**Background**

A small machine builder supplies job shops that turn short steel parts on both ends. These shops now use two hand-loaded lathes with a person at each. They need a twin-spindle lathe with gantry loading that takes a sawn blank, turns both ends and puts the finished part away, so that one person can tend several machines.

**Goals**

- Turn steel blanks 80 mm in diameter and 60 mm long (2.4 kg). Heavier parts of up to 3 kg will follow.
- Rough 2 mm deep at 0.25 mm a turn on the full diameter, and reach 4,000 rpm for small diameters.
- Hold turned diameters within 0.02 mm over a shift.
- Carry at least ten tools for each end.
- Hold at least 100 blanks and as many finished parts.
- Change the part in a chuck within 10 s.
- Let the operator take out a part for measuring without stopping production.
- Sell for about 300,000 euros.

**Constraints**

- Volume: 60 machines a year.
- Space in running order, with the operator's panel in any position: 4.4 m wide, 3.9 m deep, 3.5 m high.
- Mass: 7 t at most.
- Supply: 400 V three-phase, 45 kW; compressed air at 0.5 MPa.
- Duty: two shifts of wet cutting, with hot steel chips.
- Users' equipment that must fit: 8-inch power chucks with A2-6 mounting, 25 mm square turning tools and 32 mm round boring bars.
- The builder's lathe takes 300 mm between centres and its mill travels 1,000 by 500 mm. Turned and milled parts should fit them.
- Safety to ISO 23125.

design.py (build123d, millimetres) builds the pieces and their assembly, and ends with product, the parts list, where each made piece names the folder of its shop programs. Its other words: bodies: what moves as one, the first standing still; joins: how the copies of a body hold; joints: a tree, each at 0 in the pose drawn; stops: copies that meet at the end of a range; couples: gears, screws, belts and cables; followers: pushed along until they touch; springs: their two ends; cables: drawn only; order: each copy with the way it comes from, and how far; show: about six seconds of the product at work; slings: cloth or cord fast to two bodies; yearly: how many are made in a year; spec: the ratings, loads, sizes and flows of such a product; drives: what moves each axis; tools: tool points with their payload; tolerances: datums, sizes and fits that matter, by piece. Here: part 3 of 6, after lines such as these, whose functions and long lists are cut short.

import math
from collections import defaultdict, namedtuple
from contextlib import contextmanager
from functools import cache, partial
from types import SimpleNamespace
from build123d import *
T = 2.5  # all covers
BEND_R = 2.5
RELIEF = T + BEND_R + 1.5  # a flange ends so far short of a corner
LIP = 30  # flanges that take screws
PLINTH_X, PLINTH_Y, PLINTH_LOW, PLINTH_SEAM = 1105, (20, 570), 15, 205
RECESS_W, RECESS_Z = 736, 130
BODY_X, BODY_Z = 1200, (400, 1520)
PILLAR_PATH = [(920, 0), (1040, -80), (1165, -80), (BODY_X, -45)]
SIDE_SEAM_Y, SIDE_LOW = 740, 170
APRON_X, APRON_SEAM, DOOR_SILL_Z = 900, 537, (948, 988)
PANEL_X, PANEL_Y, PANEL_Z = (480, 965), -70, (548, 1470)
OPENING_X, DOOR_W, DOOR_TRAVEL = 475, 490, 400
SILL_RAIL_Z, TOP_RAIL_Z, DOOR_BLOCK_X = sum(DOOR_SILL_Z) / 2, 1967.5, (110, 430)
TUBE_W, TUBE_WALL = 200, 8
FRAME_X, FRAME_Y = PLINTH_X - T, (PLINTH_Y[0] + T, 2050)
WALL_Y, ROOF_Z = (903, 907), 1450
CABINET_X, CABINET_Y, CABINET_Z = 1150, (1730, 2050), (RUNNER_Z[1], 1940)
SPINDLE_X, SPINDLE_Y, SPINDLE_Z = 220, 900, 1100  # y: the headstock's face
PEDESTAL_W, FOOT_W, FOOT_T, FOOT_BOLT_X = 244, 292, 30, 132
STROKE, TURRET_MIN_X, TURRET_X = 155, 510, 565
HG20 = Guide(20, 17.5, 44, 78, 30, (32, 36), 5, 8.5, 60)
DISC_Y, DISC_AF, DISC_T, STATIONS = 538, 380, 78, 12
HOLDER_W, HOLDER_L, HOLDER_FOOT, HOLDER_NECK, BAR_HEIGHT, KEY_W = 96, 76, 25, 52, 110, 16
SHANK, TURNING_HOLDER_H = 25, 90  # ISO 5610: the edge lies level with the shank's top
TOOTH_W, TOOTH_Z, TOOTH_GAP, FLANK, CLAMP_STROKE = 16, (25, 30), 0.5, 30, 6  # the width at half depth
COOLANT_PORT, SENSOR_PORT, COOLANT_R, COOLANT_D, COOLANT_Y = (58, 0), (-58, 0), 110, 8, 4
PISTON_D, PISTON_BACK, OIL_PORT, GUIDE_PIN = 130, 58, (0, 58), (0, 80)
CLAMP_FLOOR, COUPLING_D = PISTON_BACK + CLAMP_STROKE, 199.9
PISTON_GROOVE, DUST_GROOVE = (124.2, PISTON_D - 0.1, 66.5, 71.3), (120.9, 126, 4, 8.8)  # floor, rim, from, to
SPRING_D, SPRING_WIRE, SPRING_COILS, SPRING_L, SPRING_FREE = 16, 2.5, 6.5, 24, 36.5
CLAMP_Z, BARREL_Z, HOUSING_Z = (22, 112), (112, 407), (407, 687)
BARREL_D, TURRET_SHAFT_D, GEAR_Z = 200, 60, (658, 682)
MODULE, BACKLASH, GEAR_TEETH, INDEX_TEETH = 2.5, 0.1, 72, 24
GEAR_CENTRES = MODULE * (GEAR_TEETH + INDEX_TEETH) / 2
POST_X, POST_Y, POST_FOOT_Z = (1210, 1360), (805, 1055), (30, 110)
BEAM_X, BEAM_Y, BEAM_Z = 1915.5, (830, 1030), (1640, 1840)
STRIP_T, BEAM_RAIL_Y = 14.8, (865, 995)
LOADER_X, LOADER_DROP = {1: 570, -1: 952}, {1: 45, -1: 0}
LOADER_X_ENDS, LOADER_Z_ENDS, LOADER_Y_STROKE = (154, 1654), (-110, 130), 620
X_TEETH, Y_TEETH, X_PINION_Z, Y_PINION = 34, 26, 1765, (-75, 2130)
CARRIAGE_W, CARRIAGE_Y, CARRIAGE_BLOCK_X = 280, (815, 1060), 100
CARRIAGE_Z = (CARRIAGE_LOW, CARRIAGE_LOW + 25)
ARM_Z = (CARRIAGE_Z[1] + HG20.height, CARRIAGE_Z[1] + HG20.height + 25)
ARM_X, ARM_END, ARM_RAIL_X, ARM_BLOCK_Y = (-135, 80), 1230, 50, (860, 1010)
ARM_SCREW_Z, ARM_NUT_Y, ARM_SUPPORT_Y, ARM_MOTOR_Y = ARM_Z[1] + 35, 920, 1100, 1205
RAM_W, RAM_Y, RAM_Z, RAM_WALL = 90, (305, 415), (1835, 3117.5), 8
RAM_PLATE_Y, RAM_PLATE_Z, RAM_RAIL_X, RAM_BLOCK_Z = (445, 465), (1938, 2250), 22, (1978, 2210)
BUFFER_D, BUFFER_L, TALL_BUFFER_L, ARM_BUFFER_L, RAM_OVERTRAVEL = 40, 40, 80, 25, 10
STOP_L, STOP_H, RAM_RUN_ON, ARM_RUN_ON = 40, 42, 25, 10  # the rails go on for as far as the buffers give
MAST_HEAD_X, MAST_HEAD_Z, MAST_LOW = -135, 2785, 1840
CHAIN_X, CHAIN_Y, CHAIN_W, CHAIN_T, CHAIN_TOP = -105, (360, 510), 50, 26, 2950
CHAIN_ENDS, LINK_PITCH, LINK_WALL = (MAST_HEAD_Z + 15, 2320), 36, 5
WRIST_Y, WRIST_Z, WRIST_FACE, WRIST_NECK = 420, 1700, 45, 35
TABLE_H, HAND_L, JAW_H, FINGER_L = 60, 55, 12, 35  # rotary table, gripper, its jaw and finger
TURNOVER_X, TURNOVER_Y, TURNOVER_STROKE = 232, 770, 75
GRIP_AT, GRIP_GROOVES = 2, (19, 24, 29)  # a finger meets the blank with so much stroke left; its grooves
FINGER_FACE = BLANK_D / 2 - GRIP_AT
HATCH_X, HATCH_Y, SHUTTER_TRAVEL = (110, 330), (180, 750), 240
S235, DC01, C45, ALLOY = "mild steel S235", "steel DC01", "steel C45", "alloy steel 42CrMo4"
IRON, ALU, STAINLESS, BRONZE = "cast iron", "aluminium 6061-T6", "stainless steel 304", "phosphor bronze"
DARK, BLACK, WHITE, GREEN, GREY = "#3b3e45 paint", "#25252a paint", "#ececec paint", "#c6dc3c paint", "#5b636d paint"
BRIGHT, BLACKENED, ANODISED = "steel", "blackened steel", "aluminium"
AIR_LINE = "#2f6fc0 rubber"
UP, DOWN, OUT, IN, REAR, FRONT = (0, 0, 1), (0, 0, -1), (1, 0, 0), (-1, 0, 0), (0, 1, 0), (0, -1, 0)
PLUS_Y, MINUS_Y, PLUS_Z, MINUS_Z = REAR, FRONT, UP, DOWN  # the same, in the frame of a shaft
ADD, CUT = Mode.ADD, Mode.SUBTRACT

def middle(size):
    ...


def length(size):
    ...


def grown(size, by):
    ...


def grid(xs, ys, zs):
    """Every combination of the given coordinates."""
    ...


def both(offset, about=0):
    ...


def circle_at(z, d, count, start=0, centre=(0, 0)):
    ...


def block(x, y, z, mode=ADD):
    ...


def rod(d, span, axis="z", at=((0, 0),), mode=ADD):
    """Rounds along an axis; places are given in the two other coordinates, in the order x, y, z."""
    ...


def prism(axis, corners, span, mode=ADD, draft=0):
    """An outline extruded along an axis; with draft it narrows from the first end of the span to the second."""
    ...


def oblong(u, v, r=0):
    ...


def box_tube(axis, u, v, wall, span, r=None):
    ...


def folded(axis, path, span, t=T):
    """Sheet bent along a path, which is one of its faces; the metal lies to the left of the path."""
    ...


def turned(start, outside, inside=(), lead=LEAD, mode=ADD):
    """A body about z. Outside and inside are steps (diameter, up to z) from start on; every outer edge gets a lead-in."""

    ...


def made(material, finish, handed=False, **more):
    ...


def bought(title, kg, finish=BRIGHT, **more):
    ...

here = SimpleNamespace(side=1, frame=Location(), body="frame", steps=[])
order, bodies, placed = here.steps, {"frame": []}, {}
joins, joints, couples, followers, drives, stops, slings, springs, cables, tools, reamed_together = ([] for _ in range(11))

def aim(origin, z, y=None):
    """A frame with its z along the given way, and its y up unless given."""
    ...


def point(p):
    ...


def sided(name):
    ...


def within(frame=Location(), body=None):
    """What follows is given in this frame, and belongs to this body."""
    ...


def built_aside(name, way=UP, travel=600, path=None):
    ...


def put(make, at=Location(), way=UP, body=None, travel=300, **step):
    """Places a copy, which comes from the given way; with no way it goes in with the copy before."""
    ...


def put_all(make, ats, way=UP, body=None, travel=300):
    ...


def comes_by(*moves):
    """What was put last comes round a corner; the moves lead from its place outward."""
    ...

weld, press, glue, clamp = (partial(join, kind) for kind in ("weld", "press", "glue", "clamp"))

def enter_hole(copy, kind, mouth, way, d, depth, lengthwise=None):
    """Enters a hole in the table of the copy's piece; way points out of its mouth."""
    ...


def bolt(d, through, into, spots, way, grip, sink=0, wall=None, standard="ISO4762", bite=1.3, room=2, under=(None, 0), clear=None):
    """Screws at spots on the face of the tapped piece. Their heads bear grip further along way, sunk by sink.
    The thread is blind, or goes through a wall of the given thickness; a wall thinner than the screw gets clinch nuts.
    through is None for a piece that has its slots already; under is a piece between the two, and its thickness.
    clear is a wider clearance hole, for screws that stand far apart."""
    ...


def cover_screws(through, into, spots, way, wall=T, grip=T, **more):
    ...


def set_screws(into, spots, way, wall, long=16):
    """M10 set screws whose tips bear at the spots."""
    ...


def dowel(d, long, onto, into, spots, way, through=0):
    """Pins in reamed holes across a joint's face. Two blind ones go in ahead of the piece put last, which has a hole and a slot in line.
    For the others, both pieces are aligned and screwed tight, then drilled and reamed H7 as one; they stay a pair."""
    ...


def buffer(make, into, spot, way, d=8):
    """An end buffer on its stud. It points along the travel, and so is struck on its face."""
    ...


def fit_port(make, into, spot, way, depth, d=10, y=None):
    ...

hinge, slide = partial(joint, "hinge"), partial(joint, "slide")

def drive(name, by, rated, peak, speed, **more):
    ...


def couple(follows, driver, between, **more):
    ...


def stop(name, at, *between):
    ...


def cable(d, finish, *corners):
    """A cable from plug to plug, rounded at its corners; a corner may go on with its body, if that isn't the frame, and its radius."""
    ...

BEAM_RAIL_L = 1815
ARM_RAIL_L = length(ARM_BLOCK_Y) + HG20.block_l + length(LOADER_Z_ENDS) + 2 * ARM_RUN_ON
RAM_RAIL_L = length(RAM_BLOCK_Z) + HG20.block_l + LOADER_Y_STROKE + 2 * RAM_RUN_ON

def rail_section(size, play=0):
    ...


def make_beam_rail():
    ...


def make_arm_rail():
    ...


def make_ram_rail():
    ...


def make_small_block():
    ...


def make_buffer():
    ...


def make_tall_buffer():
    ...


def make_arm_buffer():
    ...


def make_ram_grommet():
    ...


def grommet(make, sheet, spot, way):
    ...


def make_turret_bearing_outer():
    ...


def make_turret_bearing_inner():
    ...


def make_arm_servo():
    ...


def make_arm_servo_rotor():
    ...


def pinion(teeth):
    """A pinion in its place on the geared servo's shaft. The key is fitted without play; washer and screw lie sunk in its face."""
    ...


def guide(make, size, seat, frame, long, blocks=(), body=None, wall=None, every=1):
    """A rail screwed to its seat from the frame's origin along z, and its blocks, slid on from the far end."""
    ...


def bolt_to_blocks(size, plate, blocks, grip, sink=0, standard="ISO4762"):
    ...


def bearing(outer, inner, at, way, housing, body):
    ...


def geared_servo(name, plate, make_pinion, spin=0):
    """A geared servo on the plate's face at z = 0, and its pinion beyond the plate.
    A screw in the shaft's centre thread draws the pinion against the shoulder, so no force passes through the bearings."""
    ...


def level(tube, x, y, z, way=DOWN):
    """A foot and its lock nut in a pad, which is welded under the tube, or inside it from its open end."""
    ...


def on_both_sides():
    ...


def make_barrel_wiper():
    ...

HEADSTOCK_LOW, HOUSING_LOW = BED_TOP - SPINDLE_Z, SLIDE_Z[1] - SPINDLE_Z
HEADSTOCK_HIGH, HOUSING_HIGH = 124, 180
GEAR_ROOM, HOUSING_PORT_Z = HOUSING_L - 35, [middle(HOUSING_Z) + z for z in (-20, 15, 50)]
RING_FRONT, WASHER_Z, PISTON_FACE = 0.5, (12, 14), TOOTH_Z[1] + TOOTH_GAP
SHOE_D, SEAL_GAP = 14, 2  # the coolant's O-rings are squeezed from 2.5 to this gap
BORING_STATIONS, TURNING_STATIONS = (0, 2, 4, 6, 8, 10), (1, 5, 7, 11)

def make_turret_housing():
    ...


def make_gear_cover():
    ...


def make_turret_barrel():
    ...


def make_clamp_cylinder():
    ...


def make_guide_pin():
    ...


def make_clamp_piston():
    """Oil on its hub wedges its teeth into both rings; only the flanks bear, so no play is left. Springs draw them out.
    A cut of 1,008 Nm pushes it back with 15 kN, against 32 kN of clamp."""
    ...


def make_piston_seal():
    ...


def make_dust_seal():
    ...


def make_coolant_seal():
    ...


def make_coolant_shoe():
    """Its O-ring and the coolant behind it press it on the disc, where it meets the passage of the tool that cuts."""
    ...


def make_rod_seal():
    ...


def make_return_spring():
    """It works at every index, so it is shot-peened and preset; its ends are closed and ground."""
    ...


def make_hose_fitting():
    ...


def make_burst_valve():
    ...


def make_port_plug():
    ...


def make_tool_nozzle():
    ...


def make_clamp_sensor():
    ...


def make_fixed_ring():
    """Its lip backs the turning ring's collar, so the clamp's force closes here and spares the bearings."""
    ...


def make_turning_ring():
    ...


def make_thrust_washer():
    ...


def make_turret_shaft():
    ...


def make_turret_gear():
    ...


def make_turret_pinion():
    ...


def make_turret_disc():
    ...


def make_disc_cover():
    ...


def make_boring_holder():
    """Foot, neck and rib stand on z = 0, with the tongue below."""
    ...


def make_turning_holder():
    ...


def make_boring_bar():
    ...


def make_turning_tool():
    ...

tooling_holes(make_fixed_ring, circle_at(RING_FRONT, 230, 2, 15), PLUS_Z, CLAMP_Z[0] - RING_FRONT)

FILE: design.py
def tool_station(disc, k):
    """Both turrets carry the same holders, so the inserts face up on the right and down on the left; both spindles turn the same way."""
    way, s = (math.cos(2 * math.pi * k / STATIONS), math.sin(2 * math.pi * k / STATIONS), 0), here.side
    enter_hole(disc, "passage", Vector(way) * COOLANT_R, PLUS_Z, COOLANT_D, DISC_T / 2 - COOLANT_Y + 1)
    with within(aim((way[0] * DISC_AF / 2, way[1] * DISC_AF / 2, -DISC_T / 2), way, PLUS_Z)):
        inlet = Vector(0, COOLANT_Y, -5)
        enter_hole(disc, "passage", inlet, PLUS_Z, COOLANT_D + 0.5, DISC_AF / 2 - 5 - COOLANT_R)
        enter_hole(disc, "counterbore", inlet, PLUS_Z, SHOE_D, SEAL_GAP - 1)
        if k not in BORING_STATIONS + TURNING_STATIONS:
            return
        put(make_coolant_seal, Pos(inlet))
        holder = put(make_boring_holder if k in BORING_STATIONS else make_turning_holder)
        if k in BORING_STATIONS:
            bolt(10, holder, disc, grid(both(39), both(26), 0), PLUS_Z, HOLDER_FOOT)
            put(make_boring_bar, aim((0, 0, BAR_HEIGHT), PLUS_Y, (s, 0, 0)), PLUS_Y)
            set_screws(holder, grid(0, both(18), BAR_HEIGHT + 16), PLUS_Z, 20)
            enter_hole(holder, "passage", inlet, MINUS_Z, COOLANT_D, 62)
            fit_port(make_tool_nozzle, holder, (0, HOLDER_L / 2, BAR_HEIGHT / 2), PLUS_Y, 36)
        else:
            bolt(10, holder, disc, grid(39 * s, both(26), 0), PLUS_Z, HOLDER_FOOT)
            bolt(10, holder, disc, grid(-39 * s, both(26), 0), PLUS_Z, TURNING_HOLDER_H)
            put(make_turning_tool, Pos(0, HOLDER_L / 2 - SHANK, 0))
            set_screws(holder, grid(0, (HOLDER_L - SHANK) / 2, (48, 74)), (s, 0, 0), HOLDER_NECK / 2)
            enter_hole(holder, "passage", inlet, Vector(-12 * s, 0, -60).normalized(), COOLANT_D, 62)
            fit_port(make_tool_nozzle, holder, (12 * s, COOLANT_Y, TURNING_HOLDER_H), PLUS_Z, 40, y=(-12 * s, 41, 0))


def turret(plate, way_cover):
    with within(aim((TURRET_X, DISC_Y, SPINDLE_Z), REAR), "slide Z"):
        with built_aside("turret body", path=[(0, 0, 300), (0, 50, 0), (0, 0, 120), (0, 600, 0)]):
            housing, barrel = put(make_turret_housing, Pos(0, 0, HOUSING_Z[0])), put(make_turret_barrel, way=MINUS_Z)
            bolt(10, barrel, housing, circle_at(HOUSING_Z[0], 218, 8, 22.5), MINUS_Z, 20, bite=1.5)
            dowel(10, 45, barrel, housing, circle_at(HOUSING_Z[0], 218, 4, 45)[:2], MINUS_Z, 20)
            for port, z in zip((OIL_PORT, COOLANT_PORT, SENSOR_PORT), HOUSING_PORT_Z):  # the ways of two hoses and a lead
                enter_hole(housing, "clear", (*port, HOUSING_Z[0]), MINUS_Z, 20, 35)
                enter_hole(housing, "clear", (0, HOUSING_HIGH - 3, z), PLUS_Y, 20, 25)
            rings = make_turret_bearing_outer, make_turret_bearing_inner
            rear = bearing(*rings, Pos(0, 0, HOUSING_Z[0] + GEAR_ROOM - 18), PLUS_Z, housing, "turret")
            with within(body="turret"):
                shaft, gear = put(make_turret_shaft), put(make_turret_gear)
                bolt(10, gear, shaft, circle_at(GEAR_Z[0] - 2, 36, 4, 45), PLUS_Z, 15, 11)
            with built_aside("turret drive", PLUS_Z):
                cover = put(make_gear_cover, Pos(0, 0, HOUSING_Z[1]))
                with within(Pos(0, GEAR_CENTRES, HOUSING_Z[1] + 20)):
                    motor, wheel = geared_servo("turret motor", cover, make_turret_pinion, 180 / INDEX_TEETH)
            bolt(8, cover, housing, grid(both(100), (-95, 60, 158), HOUSING_Z[1]), PLUS_Z, 20)
        bolt(10, housing, plate, grid(both(FOOT_BOLT_X), HOUSING_LOW, [HOUSING_Z[0] + z for z in (64, 140, 216)]), PLUS_Y, FOOT_T, wall=25)
        dowel(10, 45, housing, plate, grid(both(FOOT_BOLT_X), HOUSING_LOW, HOUSING_Z[0] + 178), PLUS_Y, FOOT_T)
        face = WALL_Y[0] - 1 - T - DISC_Y
        wiper = put(make_barrel_wiper, aim((0, 0, face), MINUS_Z), MINUS_Z, "slide X", 400)
        cover_screws(wiper, way_cover, circle_at(face, 222, 4, 45), MINUS_Z, grip=4, room=270)
        with built_aside("turret clamp", MINUS_Z, 200):
            cylinder = put(make_clamp_cylinder)
            front = bearing(*rings, Pos(0, 0, 99), PLUS_Z, cylinder, "turret")
            press(put(make_guide_pin, Pos(*GUIDE_PIN, CLAMP_FLOOR - 19), MINUS_Z), cylinder)
            press(put(make_rod_seal, Pos(0, 0, 82), MINUS_Z), cylinder)
            enter_hole(cylinder, "clear", (0, -125, CLAMP_FLOOR - 3), MINUS_Y, 5, 26)  # breather and drain
            fit_port(make_burst_valve, cylinder, (*OIL_PORT, 117), PLUS_Z, 35)
            fit_port(make_clamp_sensor, cylinder, (*SENSOR_PORT, 117), PLUS_Z, 35, 12)  # no feed until the piston is home
            fit_port(make_hose_fitting, cylinder, (*COOLANT_PORT, 117), PLUS_Z, 22)
            fit_port(make_port_plug, cylinder, (125, 0, 98), OUT, 124 - COOLANT_PORT[0])
            enter_hole(cylinder, "passage", (COOLANT_R, 0, CLAMP_Z[0]), MINUS_Z, COOLANT_D, 75)
        press(shaft, front, rear)
        dowel(10, 20, cylinder, barrel, circle_at(CLAMP_Z[1], 170, 2, 90), MINUS_Z)
        bolt(10, cylinder, barrel, circle_at(CLAMP_Z[1], 170, 8, 22.5), MINUS_Z, CLAMP_Z[1] - CLAMP_FLOOR - 11, 11, room=120)
        with built_aside("turret piston", MINUS_Z, 200), within(body="turret lock"):
            piston = put(make_clamp_piston)
            press(put(make_piston_seal, Pos(0, 0, middle(PISTON_GROOVE[2:]))), piston)  # stretched into its groove
            press(put(make_rod_seal, Pos(0, 0, 67)), piston)
        seats = circle_at(TOOTH_Z[1], 168, STATIONS, 180 / STATIONS)
        for spring, seat in zip(put_all(make_return_spring, [Pos(*seat) for seat in seats], MINUS_Z, "turret lock", 100), seats):
            enter_hole(piston, "counterbore", (*seat[:2], PISTON_FACE), MINUS_Z, SPRING_D + 0.5, SPRING_L - TOOTH_GAP)
            floor = (*seat[:2], TOOTH_Z[1] + SPRING_L)
            springs.append({"copy": spring, "from": [sided("slide Z"), point(seat)], "to": [sided("turret lock"), point(floor)]})
        for x, y, _ in seats[8:10]:
            enter_hole(piston, "clear", (x, y, PISTON_BACK), PLUS_Z, 5, 4)  # vents
        with built_aside("turning ring", MINUS_Z, 200), within(body="turret"):
            turning = put(make_turning_ring)
            put(make_thrust_washer, way=MINUS_Z)
            press(put(make_dust_seal, Pos(0, 0, middle(DUST_GROOVE[2:])), MINUS_Z), turning)  # stretched into its groove
        fixed = put(make_fixed_ring, Rot(0, 0, 90 - 90 * here.side), MINUS_Z)
        dowel(10, 20, fixed, cylinder, circle_at(CLAMP_Z[0], 226, 3)[1:], MINUS_Z)
        bolt(8, fixed, cylinder, circle_at(CLAMP_Z[0], 226, 6, 30), MINUS_Z, 11, 11 - RING_FRONT, bite=1.6)
        enter_hole(fixed, "clear", (COOLANT_R, 0, RING_FRONT), MINUS_Z, SHOE_D + 0.25, CLAMP_Z[0])
        put(make_coolant_seal, Pos(COOLANT_R, 0, CLAMP_Z[0] - SEAL_GAP / 2), MINUS_Z)
        put(make_coolant_shoe, Pos(COOLANT_R, 0, 0), MINUS_Z)
        with within(body="turret"):
            with built_aside("tool disc", MINUS_Z, 200):
                disc = put(make_turret_disc)
                for k in range(STATIONS):
                    tool_station(disc, k)
            dowel(10, 20, disc, turning, circle_at(0, 92, 2, 90), MINUS_Z)
            bolt(10, disc, turning, circle_at(0, 92, 6), MINUS_Z, 45, wall=22, room=60)
            bolt(10, disc, shaft, circle_at(-8, 36, 4, 45), MINUS_Z, 37, room=60)
            cover_screws(put(make_disc_cover, way=MINUS_Z), disc, circle_at(-DISC_T, 325, 4), MINUS_Z, None, room=40)
        slide("turret lock", "slide Z", (0, 0, 48), PLUS_Z, (0, CLAMP_STROKE))
        drive("turret lock", (cylinder, piston), 32000, 32000, 40)  # 35 bar on the hub, less the springs
        stop("turret lock", 0, piston, fixed)
        stop("turret lock", CLAMP_STROKE, piston, cylinder)
        hinge("turret", "slide Z", (0, 0, 108), PLUS_Z, after={sided("turret lock"): CLAMP_STROKE})
        couple("turret motor", "turret", (wheel, gear), ratio=-GEAR_TEETH / INDEX_TEETH)
        drive("turret", motor, 44, 130, 240, brake=True)


# ---------------------------------------------------------------- gantry

RAIL_SEAT = BEAM_Z[1] + STRIP_T
RACK_W, RACK_BACK, RACK_PITCH = 25, 22.5, math.pi * MODULE
X_RACK_TEETH, Y_RACK_TEETH = 210, 96
POST_FOOT_Y = (500, 1360)


@made(S235, DARK)
def make_post_foot():
    with BuildPart() as tube:
        box_tube("y", 180, POST_FOOT_Z, TUBE_WALL, length(POST_FOOT_Y), 10)
    return tube.part


@made(S235, DARK)
def make_post():
    with BuildPart() as tube:
        box_tube("z", length(POST_X), length(POST_Y), TUBE_WALL, (POST_FOOT_Z[1], BEAM_Z[0] - 15))
    return tube.part


@made(S235, DARK)
def make_post_cap():
    with BuildPart() as plate:
        prism("z", oblong(270, 280, 10), (BEAM_Z[0] - 15, BEAM_Z[0]))
    return plate.part


@made(S235, DARK)
def make_post_tie():
    with BuildPart() as tie:
        reach = POST_X[0] - FRAME_X
        folded("y", [(-reach, 160), (-reach, POST_FOOT_Z[1]), (130, POST_FOOT_Z[1])], 120, 6)
    return tie.part


@made(S235, DARK)
def make_beam():
    with BuildPart() as tube:
        box_tube("x", length(BEAM_Y), length(BEAM_Z), 10, 2 * BEAM_X, 14)
    return tube.part


@made(S235, DARK)
def make_beam_end():
    with BuildPart() as plate:
        block(12, 230, 300)
    return plate.part

@made(S235, BRIGHT)
def make_rail_strip():
    with BuildPart() as strip:
        block(2 * BEAM_X - 100, 40, (0, STRIP_T))
    return strip.part


def rack(teeth):
    """Along z, its pitch line on y = 0, with a gap at each end."""
    lean, half = math.tan(math.radians(20)), RACK_PITCH / 4 - 0.04
    tooth = [(-1.25 * MODULE, -1), (MODULE, -1), (MODULE, 1), (-1.25 * MODULE, 1)]
    flanks = [(y, (k + 0.5) * RACK_PITCH + hand * (half - lean * y)) for k in range(teeth) for y, hand in tooth]
    with BuildPart() as bar:
        prism("x", [(-RACK_BACK, flanks[0][1]), *flanks, (-RACK_BACK, flanks[-1][1])], RACK_W)
    return bar.part


@bought("ground rack, module 2.5, 25 x 25 x 1650", 7.2)
def make_beam_rack():
    return rack(X_RACK_TEETH)


@bought("ground rack, module 2.5, 25 x 25 x 754", 3.3)
def make_ram_rack():
    return rack(Y_RACK_TEETH)


@made(ALLOY, BRIGHT)
def make_beam_pinion():
    return pinion(X_TEETH)


@made(ALLOY, BRIGHT)
def make_ram_pinion():
    return pinion(Y_TEETH)


def gantry(base):
    caps, feet = {}, {}
    for s in on_both_sides():
        with within(Pos(middle(POST_X), middle(POST_Y), 0)):
            with built_aside("post", OUT):
                foot, post, caps[s] = put(make_post_foot), put(make_post), put(make_post_cap)
                weld(post, foot, caps[s])
                feet[s] = foot
                for y in both(370):
                    level(foot, 0, y, POST_FOOT_Z[0], REAR if y > 0 else FRONT)
            for y in both(230):
                tie = put(make_post_tie, Pos(-length(POST_X) / 2, y, 0) * Rot(0, 0, 90 - 90 * s), OUT)
                bolt(8, tie, foot, grid(0, both(35, y), POST_FOOT_Z[1]), UP, 6, wall=TUBE_WALL)
                bolt(8, tie, base.side[s], grid(FRAME_X - middle(POST_X), both(35, y), 144), OUT, 6, wall=TUBE_WALL)
    with built_aside("beam"), within(Pos(0, middle(BEAM_Y), middle(BEAM_Z))):
        beam = put(make_beam)
        plates = {s: put(make_beam_end, Pos(s * (BEAM_X + 6), 0, 0), (s, 0, 0)) for s in (1, -1)}
        strips = put_all(make_rail_strip, [Pos(0, y - middle(BEAM_Y), length(BEAM_Z) / 2) for y in BEAM_RAIL_Y])
        weld(beam, *plates.values(), *strips)
    for s in on_both_sides():
        bolt(10, caps[s], beam, grid(both(110, middle(POST_X)), both(60, middle(BEAM_Y)), BEAM_Z[0]), DOWN, 15, wall=10)
    return SimpleNamespace(beam=beam, feet=feet, ends=plates, strips=strips)


# ---------------------------------------------------------------- loader, x from the ram's middle

ROTARY_TABLE = "pneumatic rotary actuator with table, size 50, 4.6 Nm at 0.5 MPa, with four air feed-throughs, shock absorbers and end switches"
GRIPPER = "pneumatic three-jaw gripper 80, 8 stroke a jaw, with its cylinder and end switches"
ARM_BALL_SCREW = "ball screw 16 x 12 with flanged nut"
ARM_SUPPORT = "ball screw support unit BK12 with angular contact pair"
X_PLATE_Y = (CARRIAGE_Y[1], CARRIAGE_Y[1] + 20)
X_CHAIN_Y, X_CHAIN_W, X_CHAIN_FIXED, X_CHAIN_TOP, TROUGH_END = 1125, 68, 900, 1690, 1150
X_CHAIN_Z = (BODY_Z[1] + T + CHAIN_T / 2, X_CHAIN_TOP - CHAIN_T / 2)
SUPPORT_CENTRE, SUPPORT_L, SUPPORT_SHOULDER = 25, 25, 32.5  # BK12, with foot holes on 46 x 13
ARM_BUFFER_Y, STRIKER_X, STRIKER_H = (ARM_NUT_Y, ARM_NUT_Y + 30), 18, 50
WRIST_AXIS = (0, -math.sqrt(0.5), math.sqrt(0.5))
RAM_PORT_Y, RAM_PORT_Z = 375, (RAM_Z[0] + 30, MAST_HEAD_Z - 55)
WRIST_SCREWS = grid(both(20), RAM_Y[0] + RAM_WALL, (RAM_Z[0] + 17, RAM_Z[0] + 38))
FINGER_BOLT_R = (23.5, 33)


@made(ALU, ANODISED)
def make_carriage():
    with BuildPart() as plate:
        block(CARRIAGE_W, CARRIAGE_Y, CARRIAGE_Z)
    return plate.part


@made(ALU, ANODISED)
def make_carriage_motor_plate():
    with BuildPart() as plate:
        block(150, X_PLATE_Y, (X_CHAIN_TOP + 4, CARRIAGE_Z[1]))
        rod(80.2, X_PLATE_Y, "y", [(0, X_PINION_Z)], CUT)
    return plate.part


@made(S235, BLACK)
def make_chain_lug():
    with BuildPart() as lug:
        prism("z", oblong(60, (X_PLATE_Y[0], X_CHAIN_Y + 30), 3), (X_CHAIN_TOP, X_CHAIN_TOP + 4))
    return lug.part


@made(S235, BLACKENED)
def make_stop_block():
    with BuildPart() as bar:  # carries two buffers on the beam, and strikes them from under the carriage
        block(STOP_L, 80, (0, STOP_H))
    return bar.part


@made(ALU, BLACK)
def make_ram_striker():
    with BuildPart() as bar:
        block(44, (0, 60), STRIKER_H)
    return bar.part


def energy_chain(wide, span, legs):
    """Hollow links between side plates, round a bend above the origin; the two legs hang down along z, at -y and +y."""
    r, low = span / 2, -max(legs)

    def band(thick, across, mode):
        with BuildSketch(Plane.YZ) as side:
            with Locations((0, low / 2)):
                SlotCenterToCenter(-low, span + thick, rotation=90)
                SlotCenterToCenter(-low, span - thick, rotation=90, mode=CUT)
            for hand, leg in zip((-1, 1), legs):
                with Locations((hand * r, -leg)):
                    Rectangle(span, span - low, align=(Align.CENTER, Align.MAX), mode=CUT)
        extrude(side.sketch, across / 2, both=True, mode=mode)

    def pivot(run):
        turn = min(max(run - legs[0], 0) / r, math.pi)
        return Rot(-math.degrees(turn), 0, 0) * Pos(0, -r, run - legs[0] - r * turn)

    long = sum(legs) + math.pi * r
    count, inside = round(long / LINK_PITCH), wide - 2 * LINK_WALL
    pivots = [pivot(long * k / count) for k in range(1, count)]
    with BuildPart() as gap:  # between the crossbars, and the wedges by which the links fold
        block(inside, CHAIN_T + 4, LINK_PITCH / 2.5)
        for hand in (1, -1):
            prism("x", [(hand * 4, 0), (hand * (CHAIN_T / 2 + 2), -4), (hand * (CHAIN_T / 2 + 2), 4)], wide + 2)
    with BuildPart() as chain:
        band(CHAIN_T, wide, ADD)
        band(CHAIN_T - 2 * LINK_WALL, inside, CUT)
        add([at * gap.part for at in pivots], mode=CUT)
        for hand, leg in zip((-1, 1), legs):  # the end links are open over their screws
            block(inside, (0, hand * r), (-leg, LINK_PITCH - leg), CUT)
    return chain.part


def beam_chain_bend(side):
    """The bend rolls at half the carriage's speed, and is 40 short of the fixed end when the loader is farthest out."""
    return X_CHAIN_FIXED - 40 - (LOADER_X_ENDS[1] - LOADER_X[side]) / 2


def mast_chain_bend(side):
    return CHAIN_TOP - LOADER_DROP[side] / 2


def beam_chain(side):
    return energy_chain(X_CHAIN_W, length(X_CHAIN_Z), [x + 12 - beam_chain_bend(side) for x in (X_CHAIN_FIXED, LOADER_X[side])])


def mast_chain(side):
    return energy_chain(CHAIN_W, length(CHAIN_Y), [mast_chain_bend(side) - z for z in (CHAIN_ENDS[0] - LOADER_DROP[side], CHAIN_ENDS[1])])


BEAM_CHAIN = "energy chain 68 x 26, bend radius 70, 1080 long, with end links"
MAST_CHAIN = "energy chain 50 x 26, bend radius 75, 1015 long, with end links"


@bought(BEAM_CHAIN, 0.7, "black plastic", material="nylon")
def make_right_beam_chain():
    return beam_chain(1)


@bought(BEAM_CHAIN, 0.7, "black plastic", material="nylon")
def make_left_beam_chain():
    return beam_chain(-1)


@bought(MAST_CHAIN, 0.55, "black plastic", material="nylon")
def make_right_mast_chain():
    return mast_chain(1)


@bought(MAST_CHAIN, 0.55, "black plastic", material="nylon")
def make_left_mast_chain():
    return mast_chain(-1)


@made(ALU, BLACK, handed=True)
def make_arm():
    low, high = LOADER_Z_ENDS
    with BuildPart() as plate:
        block(ARM_X, (RAM_PLATE_Y[1], ARM_END), ARM_Z)
        front, rear = grown(ARM_BUFFER_Y, ARM_BUFFER_L)
        prism("z", oblong(56, (front - high, rear - low), 11), ARM_Z, CUT)  # the nut's way; its ends meet the buffers
    return plate.part


@made(ALU, ANODISED)
def make_arm_nut_bracket():
    with BuildPart() as bracket:
        block(50, (CARRIAGE_Z[1] - ARM_SCREW_Z, 26), (0, 30))
        block(50, (CARRIAGE_Z[1] - ARM_SCREW_Z, CARRIAGE_Z[1] - ARM_SCREW_Z + 20), (-36, 0))
        rod(28.05, (0, 30), mode=CUT)
    return bracket.part


@made(ALU, ANODISED)
def make_arm_motor_plate():
    with BuildPart() as plate:
        block(96, (ARM_Z[1] - ARM_SCREW_Z, 33), (-15, 0))
        rod(50.2, (-15, 0), mode=CUT)
    return plate.part


@made(ALU, ANODISED)
def make_arm_riser():
    with BuildPart() as bar:  # lifts the BK12 unit to the screw's axis
        block(60, (ARM_Z[1] - ARM_SCREW_Z, -SUPPORT_CENTRE), grown((0, SUPPORT_L), 2.5))
    return bar.part


@bought(ARM_BALL_SCREW, 0.6)
def make_arm_screw():
    with BuildPart() as screw:
        turned(765, [(16, ARM_SUPPORT_Y), (12, 1140), (10, 1168)])
    return screw.part


@bought(ARM_BALL_SCREW, 0.2)
def make_arm_nut():
    with BuildPart() as nut:
        turned(-10, [(28, 30), (48, 40)], [(16.06, 40)])
    return nut.part


@bought(ARM_SUPPORT, 0.4, BLACKENED)
def make_arm_support():
    with BuildPart() as housing:
        block(60, (-SUPPORT_CENTRE, SUPPORT_SHOULDER - SUPPORT_CENTRE), (0, SUPPORT_L))
        block(34, (-SUPPORT_CENTRE, 18), (0, SUPPORT_L))
        turned(0, [(20.06, 5), (26.06, 20), (20.06, 25)], lead=0, mode=CUT)
    return housing.part


@bought(ARM_SUPPORT, 0.06)
def make_arm_support_inner():
    with BuildPart() as race:
        turned(0, [(20, 5.03), (26, 19.97), (20, 34)], [(12, 34)])
    return race.part


@bought("disc coupling 32 x 36 with clamp hubs, bores 10 and 14, 5 Nm", 0.06, ANODISED)
def make_arm_coupling():
    with BuildPart() as coupling:
        turned(1152, [(32, 1167), (26, 1173), (32, 1188)], [(10, 1170), (14, 1188)])
    return coupling.part


@made(ALU, BLACK, handed=True)
def make_ram_plate():
    with BuildPart() as plate:
        block((ARM_X[0], 55), RAM_PLATE_Y, RAM_PLATE_Z)
        rod(80.2, RAM_PLATE_Y, "y", [Y_PINION], CUT)
    return plate.part


@made(ALU, BLACK)
def make_arm_gusset():
    y, z = RAM_PLATE_Y[1], ARM_Z[1]
    with BuildPart() as gusset:
        prism("x", [(y, z), (y + 275, z), (y + 90, 2215, 20), (y, 2240)], 12)
    return gusset.part


@made(ALU, ANODISED, handed=True)
def make_ram():
    with BuildPart() as tube:
        box_tube("z", RAM_W, RAM_Y, RAM_WALL, RAM_Z, 3)
    return tube.part


@made(DC01, DARK, handed=True)
def make_mast_cover():
    x, y = RAM_W / 2 + T, RAM_Y[0] - T
    with BuildPart() as cover:
        folded("z", [(-x, y + 35), (-x, y), (x, y), (x, RAM_Y[1] + 15)], (MAST_LOW, RAM_Z[1] + T))
        rod(11, (y, y + T), "y", [(u, w) for u, _, w in WRIST_SCREWS], CUT)
    return cover.part


@made(DC01, DARK, handed=True)
def make_mast_head():
    x, y = -RAM_W / 2 - T, RAM_Y[0] - T
    with BuildPart() as cover:
        folded("z", [(MAST_HEAD_X, y + 25), (MAST_HEAD_X, y), (x, y), (x, y + 35)], (MAST_HEAD_Z, RAM_Z[1] + T))
    return cover.part


@made(S235, BLACK, handed=True)
def make_chain_anchor():
    y = CHAIN_Y[0] - CHAIN_T / 2
    with BuildPart() as angle:
        folded("z", [(CHAIN_X - 24, y - T), (-RAM_W / 2, y - T), (-RAM_W / 2, y + 45)], (CHAIN_ENDS[0], CHAIN_ENDS[0] + 60))
    return angle.part


@made(S235, BLACK)
def make_chain_guide():
    y, z = CHAIN_Y[1] + CHAIN_T / 2 + T, RAM_PLATE_Z[1]
    with BuildPart() as angle:
        folded("x", [(RAM_PLATE_Y[0], z), (y, z), (y, 2520)], CHAIN_W)
    return angle.part


@made(ALU, ANODISED)
def make_wrist_bracket():
    """A wedge under the ram, with a plug that goes up into it."""
    reach = (WRIST_NECK + TABLE_H) * math.sqrt(2)
    face = [(y, WRIST_Z + reach + y - WRIST_Y) for y in (RAM_Y[0], RAM_Y[1] - 10)]
    with BuildPart() as wedge:
        prism("x", [*face, (face[1][0], RAM_Z[0]), (RAM_Y[0], RAM_Z[0])], RAM_W - 2 * RAM_WALL - 0.1)
        block(RAM_W - 2 * RAM_WALL - 0.1, (RAM_Y[0] + RAM_WALL, RAM_Y[0] + 45), (RAM_Z[0], RAM_Z[0] + 50))
    return wedge.part


@made(ALU, ANODISED)
def make_wrist_block():
    f, cut = WRIST_FACE, WRIST_NECK * math.sqrt(2)
    with BuildPart() as wrist:
        prism("x", [(-f, -f), (f - 22, -f), (f, 22 - f), (f, f), (f - cut, f), (-f, cut - f)], 80)
    return wrist.part


@bought(ROTARY_TABLE, 1.6, ANODISED)
def make_rotary_table_body():
    with BuildPart() as body:
        block(80, 130, (0, 46))
        rod(14, (65, 90), "y", [(x, 22) for x in both(20)])  # shock absorbers
        turned(10, [(44.06, 30), (36.06, 46)], lead=0, mode=CUT)
    return body.part


@bought(ROTARY_TABLE, 0.4, ANODISED)
def make_rotary_table():
    with BuildPart() as table:
        turned(10.03, [(44, 29.97), (36, 46.5), (74, TABLE_H)])
    return table.part


def jaw_slot(play):
    half = [(6 + play, HAND_L + 1), (6 + play, HAND_L - 5 + play), (10 + play, HAND_L - 5 + play), (10 + play, HAND_L - 12 - play)]
    return half + [(-x, z) for x, z in half[::-1]]


@bought(GRIPPER, 0.7, ANODISED)
def make_gripper():
    with BuildPart() as slot:
        prism("y", jaw_slot(0.03), (13, 46))
    with BuildPart() as body:
        turned(0, [(80, HAND_L)], lead=1.5)
        with Locations((0, 0, HAND_L - 9)), PolarLocations(38, 3, 90):
            Box(22, 28, 18)
        with PolarLocations(0, 3):
            add(slot.part, mode=CUT)
    return body.part


@bought(GRIPPER, 0.04)
def make_gripper_jaw():
    with BuildPart() as jaw:
        prism("y", jaw_slot(0), (13, 38))
        block(16, (18, 42), (HAND_L + 0.5, HAND_L + JAW_H))
    return jaw.part


@made(ALLOY, BLACKENED)
def make_finger():
    """A change part, made to the blank's diameter."""
    with BuildPart() as finger:
        block(16, (17, FINGER_FACE + 11), (0, FINGER_L - 20))
        block(16, (FINGER_FACE, FINGER_FACE + 11), (0, FINGER_L))
        for z in GRIP_GROOVES:
            block(16, (FINGER_FACE, FINGER_FACE + 1), (z, z + 3), CUT)
    return finger.part


def rotary_table(name, mount, span):
    """A rotary table on the mount's face at z = 0."""
    body, table = put(make_rotary_table_body, travel=60), put(make_rotary_table, way=None, body=name)
    dowel(5, 10, body, mount, grid(both(27), 0, 0), PLUS_Z)
    bolt(6, body, mount, grid(both(27), both(42), 0), PLUS_Z, 39, 7, bite=1.5)
    hinge(name, here.body, (0, 0, 25), PLUS_Z, span)
    drive(name, (body, table), 4.6, 5.5, 180)
    return table


def hand(name, mount):
    """A gripper with its fingers on the mount's face at z = 0."""
    body = put(make_gripper, travel=80)
    jaws = [put(make_gripper_jaw, Rot(0, 0, 120 * k), None, f"{name} jaw {k + 1}") for k in range(3)]
    dowel(5, 10, body, mount, grid(both(25), 0, 0), PLUS_Z)
    bolt(6, body, mount, circle_at(0, 62, 3, 30), PLUS_Z, 15, HAND_L - 15, bite=1.5)
    for k, jaw in enumerate(jaws):
        with within(Rot(0, 0, 120 * k), f"{name} jaw {k + 1}"):
            bolt(4, put(make_finger, Pos(0, 0, HAND_L + JAW_H), travel=40), jaw, grid(0, FINGER_BOLT_R, HAND_L + JAW_H), PLUS_Z, 10, 5)
            slide(here.body, placed[body].body, (0, 25, HAND_L - 8), PLUS_Y, (0, 8))
            drive(here.body, (body, jaw), 250, 300, 40)  # one piston moves all three
    return body


def rack_drive(name, plate, make_pinion, teeth, bar, toward, along, turn):
    """A geared servo whose pinion meets the rack at the angle toward, so far along it; the rack runs with (1) or against (-1) the pinion's turn."""
    radius = MODULE * teeth / 2
    spin = toward - 90 - turn * math.degrees(along % RACK_PITCH / radius)
    motor, wheel = geared_servo(f"{name} pinion", plate, make_pinion, spin)
    return motor, (wheel, bar), math.degrees(1 / radius)


def stop_block(seat, wall=None):
    bar = put(make_stop_block, travel=60)
    bolt(8, bar, seat, grid(both(10), 0, 0), PLUS_Z, STOP_H - 9, 9, wall, bite=1.5)
    return bar


def loader(gantry, roof):
    x, drop = LOADER_X[here.side], LOADER_DROP[here.side]
    low, high = (end - x for end in LOADER_X_ENDS)
    trough = put(make_chain_trough)
    cover_screws(trough, roof, grid((100, 600, TROUGH_END - 70), X_CHAIN_Y + 44, BODY_Z[1]), UP)
    blocks = [b for strip, y in zip(gantry.strips, BEAM_RAIL_Y)
              for b in guide(make_beam_rail, HG20, strip, aim((0, y, RAIL_SEAT), OUT), BEAM_RAIL_L, both(CARRIAGE_BLOCK_X, x), "loader X", STRIP_T, 2)]
    slide("loader X", "frame", (x, middle(BEAM_Y), RAIL_SEAT), OUT, (low, high))
    rack_x, rack_z = 80, X_PINION_Z + MODULE * X_TEETH / 2
    bar = put(make_beam_rack, aim((rack_x, BEAM_Y[1] + RACK_W / 2, rack_z), OUT, DOWN), REAR)
    bolt(6, bar, gantry.beam, grid([rack_x + 45 + 260 * k for k in range(7)], BEAM_Y[1], rack_z + 13), REAR, 18, 7, 10)
    with within(Pos(x, 0, 0), "loader X"):
        arm, carriage, striker = loader_arm(blocks)
        with built_aside("carriage drive", REAR, 200):
            plate = put(make_carriage_motor_plate)
            with within(aim((0, X_PLATE_Y[1], X_PINION_Z), REAR)):
                motor, mesh, ratio = rack_drive("loader X", plate, make_beam_pinion, X_TEETH, bar, 90, x - rack_x, 1)
            lug = put(make_chain_lug, way=DOWN)
            bolt(6, lug, plate, grid(both(18), middle(X_PLATE_Y), X_CHAIN_TOP + 4), DOWN, 4)
        bolt(8, plate, carriage, grid((-55, 0, 55), CARRIAGE_Y[1], middle(CARRIAGE_Z)), REAR, 20, bite=1.8)
        couple("loader X pinion", "loader X", mesh, ratio=-ratio)
        drive("loader X", motor, 350, 1050, 2667, brake=True)  # 15 and 45 Nm on a pinion of 85; the amplifier limits the speed to 2400, for the buffers' sake
        with within(body="loader Z"):
            loader_ram(arm, drop)
    bend = aim((beam_chain_bend(here.side), X_CHAIN_Y, middle(X_CHAIN_Z)), IN)
    chain = put(make_right_beam_chain if here.side > 0 else make_left_beam_chain, bend, IN, travel=60)
    cover_screws(chain, roof, grid(X_CHAIN_FIXED, both(14, X_CHAIN_Y), BODY_Z[1]), UP, grip=LINK_WALL, under=(trough, T))
    cover_screws(chain, lug, grid(x, both(14, X_CHAIN_Y), X_CHAIN_TOP), DOWN, 4, LINK_WALL)
    slings.append([chain, "frame", sided("loader X")])
    for end, at, way in zip((low, high), grown(LOADER_X_ENDS, STOP_L + TALL_BUFFER_L), (OUT, IN)):
        with within(Pos(at, middle(BEAM_Y), BEAM_Z[1])):
            post = stop_block(gantry.beam, 10)
            bumpers = [buffer(make_tall_buffer, post, spot, way) for spot in grid(way[0] * STOP_L / 2, both(21), STOP_H / 2)]
        stop("loader X", end, striker, bumpers[0])  # 66 past the chuck, 144 past the stocker


def loader_arm(beam_blocks):
    """The carriage with its Z blocks, and the arm that slides on them."""
    low, high = LOADER_Z_ENDS
    with built_aside("carriage"):
        carriage = put(make_carriage)
        blocks = put_all(make_small_block, [aim(at, REAR, DOWN) for at in grid(both(ARM_RAIL_X), ARM_BLOCK_Y, ARM_Z[0])])
        bolt_to_blocks(HG20, carriage, blocks, 19, 6)
        with within(aim((0, middle(BEAM_Y), CARRIAGE_Z[0]), DOWN)):
            striker = stop_block(carriage)
    bolt_to_blocks(HG20, carriage, beam_blocks, 19, 6)
    start = ARM_BLOCK_Y[0] - HG20.block_l / 2 - high - ARM_RUN_ON
    with built_aside("arm", FRONT, 350):
        arm = put(make_arm, body="loader Z")
        for x in both(ARM_RAIL_X):
            guide(make_arm_rail, HG20, arm, aim((x, start, ARM_Z[0]), REAR, DOWN), ARM_RAIL_L)
    with within(aim((0, 0, ARM_SCREW_Z), REAR), "loader Z"):
        seat, turning = ARM_Z[1] - ARM_SCREW_Z, "loader Z screw"
        riser = put(make_arm_riser, Pos(0, 0, ARM_SUPPORT_Y), PLUS_Y)
        with built_aside("arm screw set", PLUS_Y):
            screw, nut = put(make_arm_screw, body=turning), put(make_arm_nut, Pos(0, 0, ARM_NUT_Y), None, "loader X")
            bracket = put(make_arm_nut_bracket, Pos(0, 0, ARM_NUT_Y), MINUS_Z, "loader X")
            bolt(5, nut, bracket, circle_at(ARM_NUT_Y + 30, 38, 4, 45), PLUS_Z, 10, bite=2)
            for at, y, way in zip((high, low), ARM_BUFFER_Y, (MINUS_Z, PLUS_Z)):
                stop("loader Z", at, arm, buffer(make_arm_buffer, bracket, (0, middle(ARM_Z) - ARM_SCREW_Z, y), way, 6))
            support, inner = put(make_arm_support, Pos(0, 0, ARM_SUPPORT_Y)), put(make_arm_support_inner, Pos(0, 0, ARM_SUPPORT_Y), None, turning)
            press(inner, screw)  # drawn against the screw's shoulder by the unit's own locknut
            coupling = put(make_arm_coupling, body=turning)
        bolt(6, bracket, carriage, grid(both(17), CARRIAGE_Z[1] - ARM_SCREW_Z, ARM_NUT_Y - 22), PLUS_Y, 20, bite=1.6)
        feet = grid(both(23), seat, both(6.5, ARM_SUPPORT_Y + SUPPORT_L / 2))
        bolt(6, support, arm, feet, PLUS_Y, SUPPORT_SHOULDER - 1.5, 1.5, bite=1.5, under=(riser, -seat - SUPPORT_CENTRE))
        plate = put(make_arm_motor_plate, Pos(0, 0, ARM_MOTOR_Y))
        bolt(6, plate, arm, grid(both(39), seat, ARM_MOTOR_Y - 7.5), PLUS_Y, 58, 10, bite=2)
        motor = put(make_arm_servo, Pos(0, 0, ARM_MOTOR_Y)), put(make_arm_servo_rotor, Pos(0, 0, ARM_MOTOR_Y), None, turning)
        bolt(5, motor[0], plate, circle_at(ARM_MOTOR_Y, 70, 4, 45), PLUS_Z, 8, wall=15)
        clamp(coupling, screw, motor[1])
        slide("loader Z", "loader X", (0, seat - 25, middle(ARM_BLOCK_Y)), PLUS_Z, (low, high))
        hinge(turning, "loader Z", (0, 0, ARM_SUPPORT_Y + 12), PLUS_Z)
        couple(turning, "loader Z", (screw, nut), ratio=here.side * 360 / 12, unit=True)
        drive("loader Z", motor, 600, 1800, 583)  # 1.3 and 3.9 Nm on a lead of 12
    return arm, carriage, striker


def loader_ram(arm, drop):
    """The ram with its rail, rack, covers and wrist, and the plate that guides it."""
    start = RAM_BLOCK_Z[0] - HG20.block_l / 2 - RAM_RUN_ON
    low, high = drop - LOADER_Y_STROKE, drop + RAM_OVERTRAVEL
    rack_x, rack_z = Y_PINION[0] + MODULE * Y_TEETH / 2, Y_PINION[1] - 65
    with built_aside("ram", FRONT, 100):
        with within(Pos(0, 0, -drop), "loader Y"):
            ram = put(make_ram)
            along = [z + drop - start for z in RAM_BLOCK_Z]
            blocks = guide(make_ram_rail, HG20, ram, aim((RAM_RAIL_X, RAM_Y[1], start), UP), RAM_RAIL_L, along, "loader Z", RAM_WALL)
            levels = grown((RAM_PLATE_Z[0] - BUFFER_L - RAM_OVERTRAVEL, RAM_PLATE_Z[1] + TALL_BUFFER_L + LOADER_Y_STROKE), STRIKER_H / 2)
            strikers = put_all(make_ram_striker, [Pos(STRIKER_X, RAM_Y[1], z) for z in levels], REAR)
            for striker, z in zip(strikers, levels):
                bolt(8, striker, ram, grid(both(11, STRIKER_X), RAM_Y[1], both(14, z)), REAR, 21, 39, RAM_WALL)
            bar = put(make_ram_rack, aim((rack_x, RAM_Y[1] + RACK_W / 2, rack_z), UP, IN), REAR)
            bolt(6, bar, ram, grid(rack_x + 13, RAM_Y[1], [rack_z + 37 + 170 * k for k in range(5)]), REAR, 18, 7, RAM_WALL)
            for z in RAM_PORT_Z:  # the wrist's lines run down inside the ram
                enter_hole(ram, "clear", (-RAM_W / 2, RAM_PORT_Y, z), IN, 25, RAM_WALL)
                grommet(make_ram_grommet, ram, (-RAM_W / 2, RAM_PORT_Y, z), IN)
            wrist(ram)
            with built_aside("mast cover", FRONT):
                cover = put(make_mast_cover)
                weld(cover, put(make_mast_head, way=IN))
            cover_screws(cover, ram, grid(RAM_W / 2, RAM_Y[1] - 25, (1950, 2500, 3050)), OUT, RAM_WALL)
            anchor = put(make_chain_anchor, way=REAR)
            cover_screws(anchor, ram, grid(-RAM_W / 2, 381, (MAST_HEAD_Z + 30, MAST_HEAD_Z + 60)), IN, RAM_WALL)
        with built_aside("ram drive", REAR):
            plate = put(make_ram_plate)
            with within(aim((Y_PINION[0], RAM_PLATE_Y[1], Y_PINION[1]), REAR)):
                motor, mesh, ratio = rack_drive("loader Y", plate, make_ram_pinion, Y_TEETH, bar, 180, Y_PINION[1] + drop - rack_z, -1)
            for at, striker, make, z, way in zip((high, low), strikers, (make_buffer, make_tall_buffer), RAM_PLATE_Z, (DOWN, UP)):
                stop("loader Y", at, striker, buffer(make, plate, (STRIKER_X, middle(RAM_PLATE_Y), z), way))
        bolt_to_blocks(HG20, plate, blocks, 14, 6)
    bolt(8, plate, arm, grid((-115, -90, -65), RAM_PLATE_Y[1], middle(ARM_Z)), FRONT, 11, 9, bite=2)
    gusset_x = ARM_X[0] + 6
    gusset = put(make_arm_gusset, Pos(gusset_x, 0, 0))
    bolt(6, plate, gusset, grid(gusset_x, RAM_PLATE_Y[1], (2030, 2205)), FRONT, 20, bite=1.6)
    bolt(6, arm, gusset, grid(gusset_x, (560, 700), ARM_Z[1]), DOWN, 25, bite=1.6, room=60)
    support = put(make_chain_guide, Pos(CHAIN_X, 0, 0))
    cover_screws(support, plate, grid(both(14, CHAIN_X), middle(RAM_PLATE_Y), RAM_PLATE_Z[1]), UP, None)
    chain = put(make_right_mast_chain if here.side > 0 else make_left_mast_chain, Pos(CHAIN_X, middle(CHAIN_Y), mast_chain_bend(here.side)), IN, travel=80)
    for sheet, y, z, way in zip((anchor, support), grown(CHAIN_Y, CHAIN_T / 2), (CHAIN_ENDS[0] - drop, CHAIN_ENDS[1]), (REAR, FRONT)):
        cover_screws(chain, sheet, grid(both(12, CHAIN_X), y, z + 12), way, grip=LINK_WALL)
        comes_by(Vector(way) * 90, (-80, 0, 0))
    slings.append([chain, sided("loader Z"), sided("loader Y")])
    at_hatch = {sided("slide X"): TURRET_MIN_X + STROKE - TURRET_X, sided("shutter"): SHUTTER_TRAVEL, sided("loader X"): SPINDLE_X - LOADER_X[here.side]}
    slide("loader Y", "loader Z", (RAM_RAIL_X, RAM_Y[1], middle(RAM_BLOCK_Z)), UP, (low, high), after=at_hatch)
    couple("loader Y pinion", "loader Y", mesh, ratio=-ratio)
    drive("loader Y", motor, 460, 1380, 2000, brake=True)  # 15 and 45 Nm on a pinion of 65


def wrist(ram):
    bracket = put(make_wrist_bracket, way=DOWN)
    bolt(5, ram, bracket, WRIST_SCREWS, FRONT, RAM_WALL, standard="ISO7380", bite=2)
    with within(Pos(0, WRIST_Y, WRIST_Z)):
        down = -Vector(WRIST_AXIS)
        with within(aim(Vector(WRIST_AXIS) * (WRIST_NECK + TABLE_H), down)):
            table = rotary_table("wrist", bracket, (0, 180))
            knuckle = put(make_wrist_block, aim(Vector(WRIST_AXIS) * (WRIST_NECK + TABLE_H), down).inverse(), body="wrist")
            dowel(5, 10, knuckle, table, grid(both(28), 0, TABLE_H), PLUS_Z)
            bolt(6, knuckle, table, grid(both(14), both(8), TABLE_H), PLUS_Z, 62, 21.1)
        with within(body="wrist"):
            for name, way, up in (("lower hand", DOWN, REAR), ("rear hand", REAR, DOWN)):
                with within(aim(Vector(way) * WRIST_FACE, way, up)):
                    tools.append({"on": hand(name, knuckle), "at": point((0, 0, HAND_L + JAW_H + FINGER_L)), "payload_kg": 3})
                rim, port = Vector(WRIST_AXIS) * (WRIST_NECK + 7), Vector(way) * (WRIST_FACE + 20)
                side = Vector(IN if way == DOWN else OUT)
                cable(5, AIR_LINE, *((*(p + side * x), "wrist") for p, x in ((rim, 37), (rim, 60), (port, 60), (port, 40))))


# ---------------------------------------------------------------- turnover unit

SLIDE_TABLE = "pneumatic slide table, twin cylinder 20 x 75, with end stops and switches"
SLIDE_TABLE_L, SLIDE_TABLE_H = 150, 50
SHELF_TOP = WRIST_Z - WRIST_FACE - TABLE_H - SLIDE_TABLE_H


@made(S235, BLACK)
def make_turnover_shelf():
    with BuildPart() as shelf:
        folded("x", [(TURNOVER_Y - 50, SHELF_TOP - 6), (BEAM_Y[0], SHELF_TOP - 6), (BEAM_Y[0], 1800)], 200, 6)
    return shelf.part


@bought(SLIDE_TABLE, 1.0, ANODISED)
def make_slide_table_body():
    with BuildPart() as body:
        block(76, (0, 26), SLIDE_TABLE_L)
        prism("z", [(x, y + 22) for x, y in rail_section(HG20)], SLIDE_TABLE_L)
    return body.part


@bought(SLIDE_TABLE, 0.6, ANODISED)
def make_slide_table():
    with BuildPart() as table:
        block(72, (26.5, SLIDE_TABLE_H), SLIDE_TABLE_L)
        prism("z", [(x, y + 22) for x, y in rail_section(HG20, 0.03)], SLIDE_TABLE_L, CUT)
        block(72, (2, SLIDE_TABLE_H), both(5, SLIDE_TABLE_L / 2 + 5))
    return table.part


@made(ALU, ANODISED)
def make_turnover_block():
    with BuildPart() as knuckle:
        block(70, (-WRIST_FACE, 35), (0, 2 * WRIST_FACE - 5))
    return knuckle.part


def turnover(beam):
    """Each hand swings to face the other; the two slide together, pass the part across, and draw back before they swing."""
    with built_aside("turnover unit", FRONT, 150), within(Pos(TURNOVER_X, 0, 0)):
        shelf = put(make_turnover_shelf)
        with within(aim((0, TURNOVER_Y, SHELF_TOP), IN)):
            unit = put(make_slide_table_body, way=PLUS_Y), put(make_slide_table, way=None, body="turnover slide")
            bolt(6, shelf, unit[0], grid(both(25), 0, both(55)), MINUS_Y, 6, bite=1.5)
            slide("turnover slide", "frame", (0, 30, 0), PLUS_Z, (0, TURNOVER_STROKE))
            drive("turnover slide", unit, 230, 310, 300)
        with within(Pos(0, TURNOVER_Y, SHELF_TOP + SLIDE_TABLE_H), "turnover slide"):
            with within(Rot(0, 0, -90)):
                table = rotary_table("turnover", unit[1], (-90, 0))
            with within(Pos(0, 0, TABLE_H), "turnover"):
                knuckle = put(make_turnover_block)
                dowel(5, 10, knuckle, table, grid(0, both(28), 0), UP)
                bolt(6, knuckle, table, grid(both(8), both(14), 0), UP, 62, 2 * WRIST_FACE - 67)
                with within(aim((0, -WRIST_FACE, WRIST_FACE), FRONT, DOWN)):
                    hand("turnover", knuckle)
                rim, port = (0, -7), (-WRIST_FACE - 20, WRIST_FACE)
                cable(5, AIR_LINE, *((x, *p, "turnover") for p, x in ((rim, 37), (rim, 60), (port, 60), (port, 40))))
    bolt(10, shelf, beam, grid(both(80, TURNOVER_X), BEAM_Y[0], (1680, 1775)), FRONT, 6, wall=10)


# ---------------------------------------------------------------- plinth and body covers

PLINTH_BANDS = (PLINTH_LOW, PLINTH_SEAM - 1.5), (PLINTH_SEAM + 1.5, BODY_Z[0] - 3)
PENDANT_LEAD = (680, 925)  # x and z at which the pendant's cable goes in
VALVES_X, VALVES_L = 400, 180
SERVICE_Y, SERVICE_Z, SERVICE_LAP = (1100, 1700), (500, 1350), 24  # the way to lubricator, hydraulics, belts and feed drives
HINGE, HINGE_LEAF, HINGE_AXIS, HINGE_HOLE = "zinc butt hinge 60 x 56 with pin", 4, 6.75, 18
DOOR_RAIL_X = DOOR_BLOCK_X[0] - HG20.block_l / 2
RODLESS = "guided rodless pneumatic cylinder 20 x 240 with end switches"


def plinth_side(z):
    with BuildPart() as sheet:
        block(T, (PLINTH_Y[0] + T, PLINTH_Y[1]), z)
    return sheet.part


@made(DC01, DARK)
def make_lower_plinth():
    with BuildPart() as sheet:
        block(2 * PLINTH_X, (PLINTH_Y[0], PLINTH_Y[0] + T), PLINTH_BANDS[0])
        prism("y", oblong(RECESS_W, (0, RECESS_Z), BEND_R), PLINTH_Y, CUT)
    return sheet.part


@made(DC01, DARK)
def make_upper_plinth():
    with BuildPart() as sheet:
        block(2 * PLINTH_X, (PLINTH_Y[0], PLINTH_Y[0] + T), PLINTH_BANDS[1])
    return sheet.part


@made(DC01, DARK)
def make_lower_plinth_side():
    return plinth_side(PLINTH_BANDS[0])


@made(DC01, DARK)
def make_upper_plinth_side():
    return plinth_side(PLINTH_BANDS[1])


@made(DC01, DARK)
def make_recess_liner():
    x = RECESS_W / 2
    with BuildPart() as sheet:
        folded("y", [(-x, PLINTH_LOW), (-x, RECESS_Z), (x, RECESS_Z), (x, PLINTH_LOW)], (PLINTH_Y[0] + T, 225))
    return sheet.part


@bought("oil level gauge, 95 long", 0.06, "#d9d6c4 plastic")
def make_level_gauge():
    with BuildPart() as gauge:
        prism("z", oblong(26, 100, 12), (0, 8))
        prism("z", oblong(16, 56, 7), (8, 16))
    return gauge.part


@bought("guarded foot switch, 24 V", 0.9, "#a9b58e paint")
def make_foot_switch():
    with BuildPart() as switch:
        prism("x", [(0, 0), (225, 0), (225, 118), (55, 118), (55, 100), (85, 70), (60, 25), (0, 8)], 120)
        block(112, (0, 170), (5, 113), CUT)
        prism("x", [(25, 30), (170, 12), (170, 24), (25, 40)], 78)
    return switch.part


@made(DC01, DARK)
def make_pedal_hood():
    with BuildPart() as sheet:
        folded("y", [(-64, 2), (-64, 118), (64, 118), (64, 2)], (70, 235))
    return sheet.part

@made(DC01, WHITE)
def make_apron():
    with BuildPart() as sheet:
        block(2 * APRON_X, (0, T), (APRON_SEAM + 1, DOOR_SILL_Z[0] - 1))
        rod(24, (0, T), "y", [PENDANT_LEAD], CUT)
    return sheet.part


@made(DC01, WHITE, handed=True)
def make_corner_pillar():
    with BuildPart() as sheet:
        folded("z", [(OPENING_X, 0), *PILLAR_PATH, (BODY_X, SIDE_SEAM_Y + RELIEF - 1)], BODY_Z)
        prism("y", oblong((0, APRON_X + 1), (0, PANEL_Z[1] - 10), 5), (0, T), CUT)  # the door's pocket
        prism("x", oblong((150, 700), (ROOF_Z + T, 1600), 10), (BODY_X - T, BODY_X), CUT)  # the hands' way
    return sheet.part


@made(DC01, WHITE, handed=True)
def make_pillar_cap():
    with BuildPart() as sheet:
        prism("z", [(PILLAR_PATH[0][0] + 6, -0.5), (PILLAR_PATH[0][0] + 6, -4), *PILLAR_PATH[1:], (BODY_X, -0.5)], (BODY_Z[1], BODY_Z[1] + T))
    return sheet.part


@made(DC01, WHITE, handed=True)
def make_side_cover():
    y = SIDE_SEAM_Y
    with BuildPart() as sheet:
        folded("z", [(PLINTH_X, y), (BODY_X, y), (BODY_X, CABINET_Y[0] + 25), (CABINET_X + 1, CABINET_Y[0] + 25)], (SIDE_LOW, BODY_Z[1]))
        block((PLINTH_X, BODY_X), (y, y + RELIEF), (BODY_Z[0] - 1, BODY_Z[1]), CUT)
        prism("x", oblong(SERVICE_Y, SERVICE_Z, 15), (BODY_X - T, BODY_X), CUT)
    return sheet.part


@made(DC01, WHITE)
def make_service_hatch():
    with BuildPart() as sheet:
        prism("z", oblong(length(SERVICE_Y) + 2 * SERVICE_LAP, length(SERVICE_Z) + 2 * SERVICE_LAP, 10), (0, T))
        with Locations(*grid(0, both(300), 0)), GridLocations(220, 20, 2, 5):
            Box(180, 6, 4 * T, mode=CUT)  # air for the spindle motor
    return sheet.part


def hinge_leaf(hand, knuckles):
    """Its pin runs along y, above the face z = 0 that it is screwed to. Open, the heads of its screws meet."""
    block((hand * 7, hand * 28), 60, (0, HINGE_LEAF))
    for span in knuckles:
        rod(12, span, "y", [(0, HINGE_AXIS)])
        block((hand * 1, hand * 7), span, (0, HINGE_LEAF))


@bought(HINGE, 0.06, "black paint")
def make_fixed_leaf():
    with BuildPart() as leaf:
        hinge_leaf(-1, ((-30, -15), (15, 30)))
        rod(5, 60, "y", [(0, HINGE_AXIS)])
    return leaf.part


@bought(HINGE, 0.05, "black paint")
def make_moving_leaf():
    with BuildPart() as leaf:
        hinge_leaf(1, [29.8])
        rod(5.1, 60, "y", [(0, HINGE_AXIS)], CUT)
    return leaf.part


def butt_hinge(fixed, moving, spot, way, toward):
    """Across the seam between two sheets that face the same way; the moving one lies toward."""
    with within(aim(spot, way, Vector(way).cross(Vector(toward)) * here.side)):
        leaves = put(make_fixed_leaf, body=placed[fixed].body, travel=20), put(make_moving_leaf, way=None, body=placed[moving].body)
        for leaf, sheet, x in zip(leaves, (fixed, moving), both(HINGE_HOLE * here.side)):
            cover_screws(leaf, sheet, grid(x, both(HINGE_HOLE), 0), PLUS_Z, grip=HINGE_LEAF)


def roof_sheet(top, y):
    x = BODY_X - T
    folded("y", [(x, top - LIP), (x, top), (-x, top), (-x, top - LIP)], y)
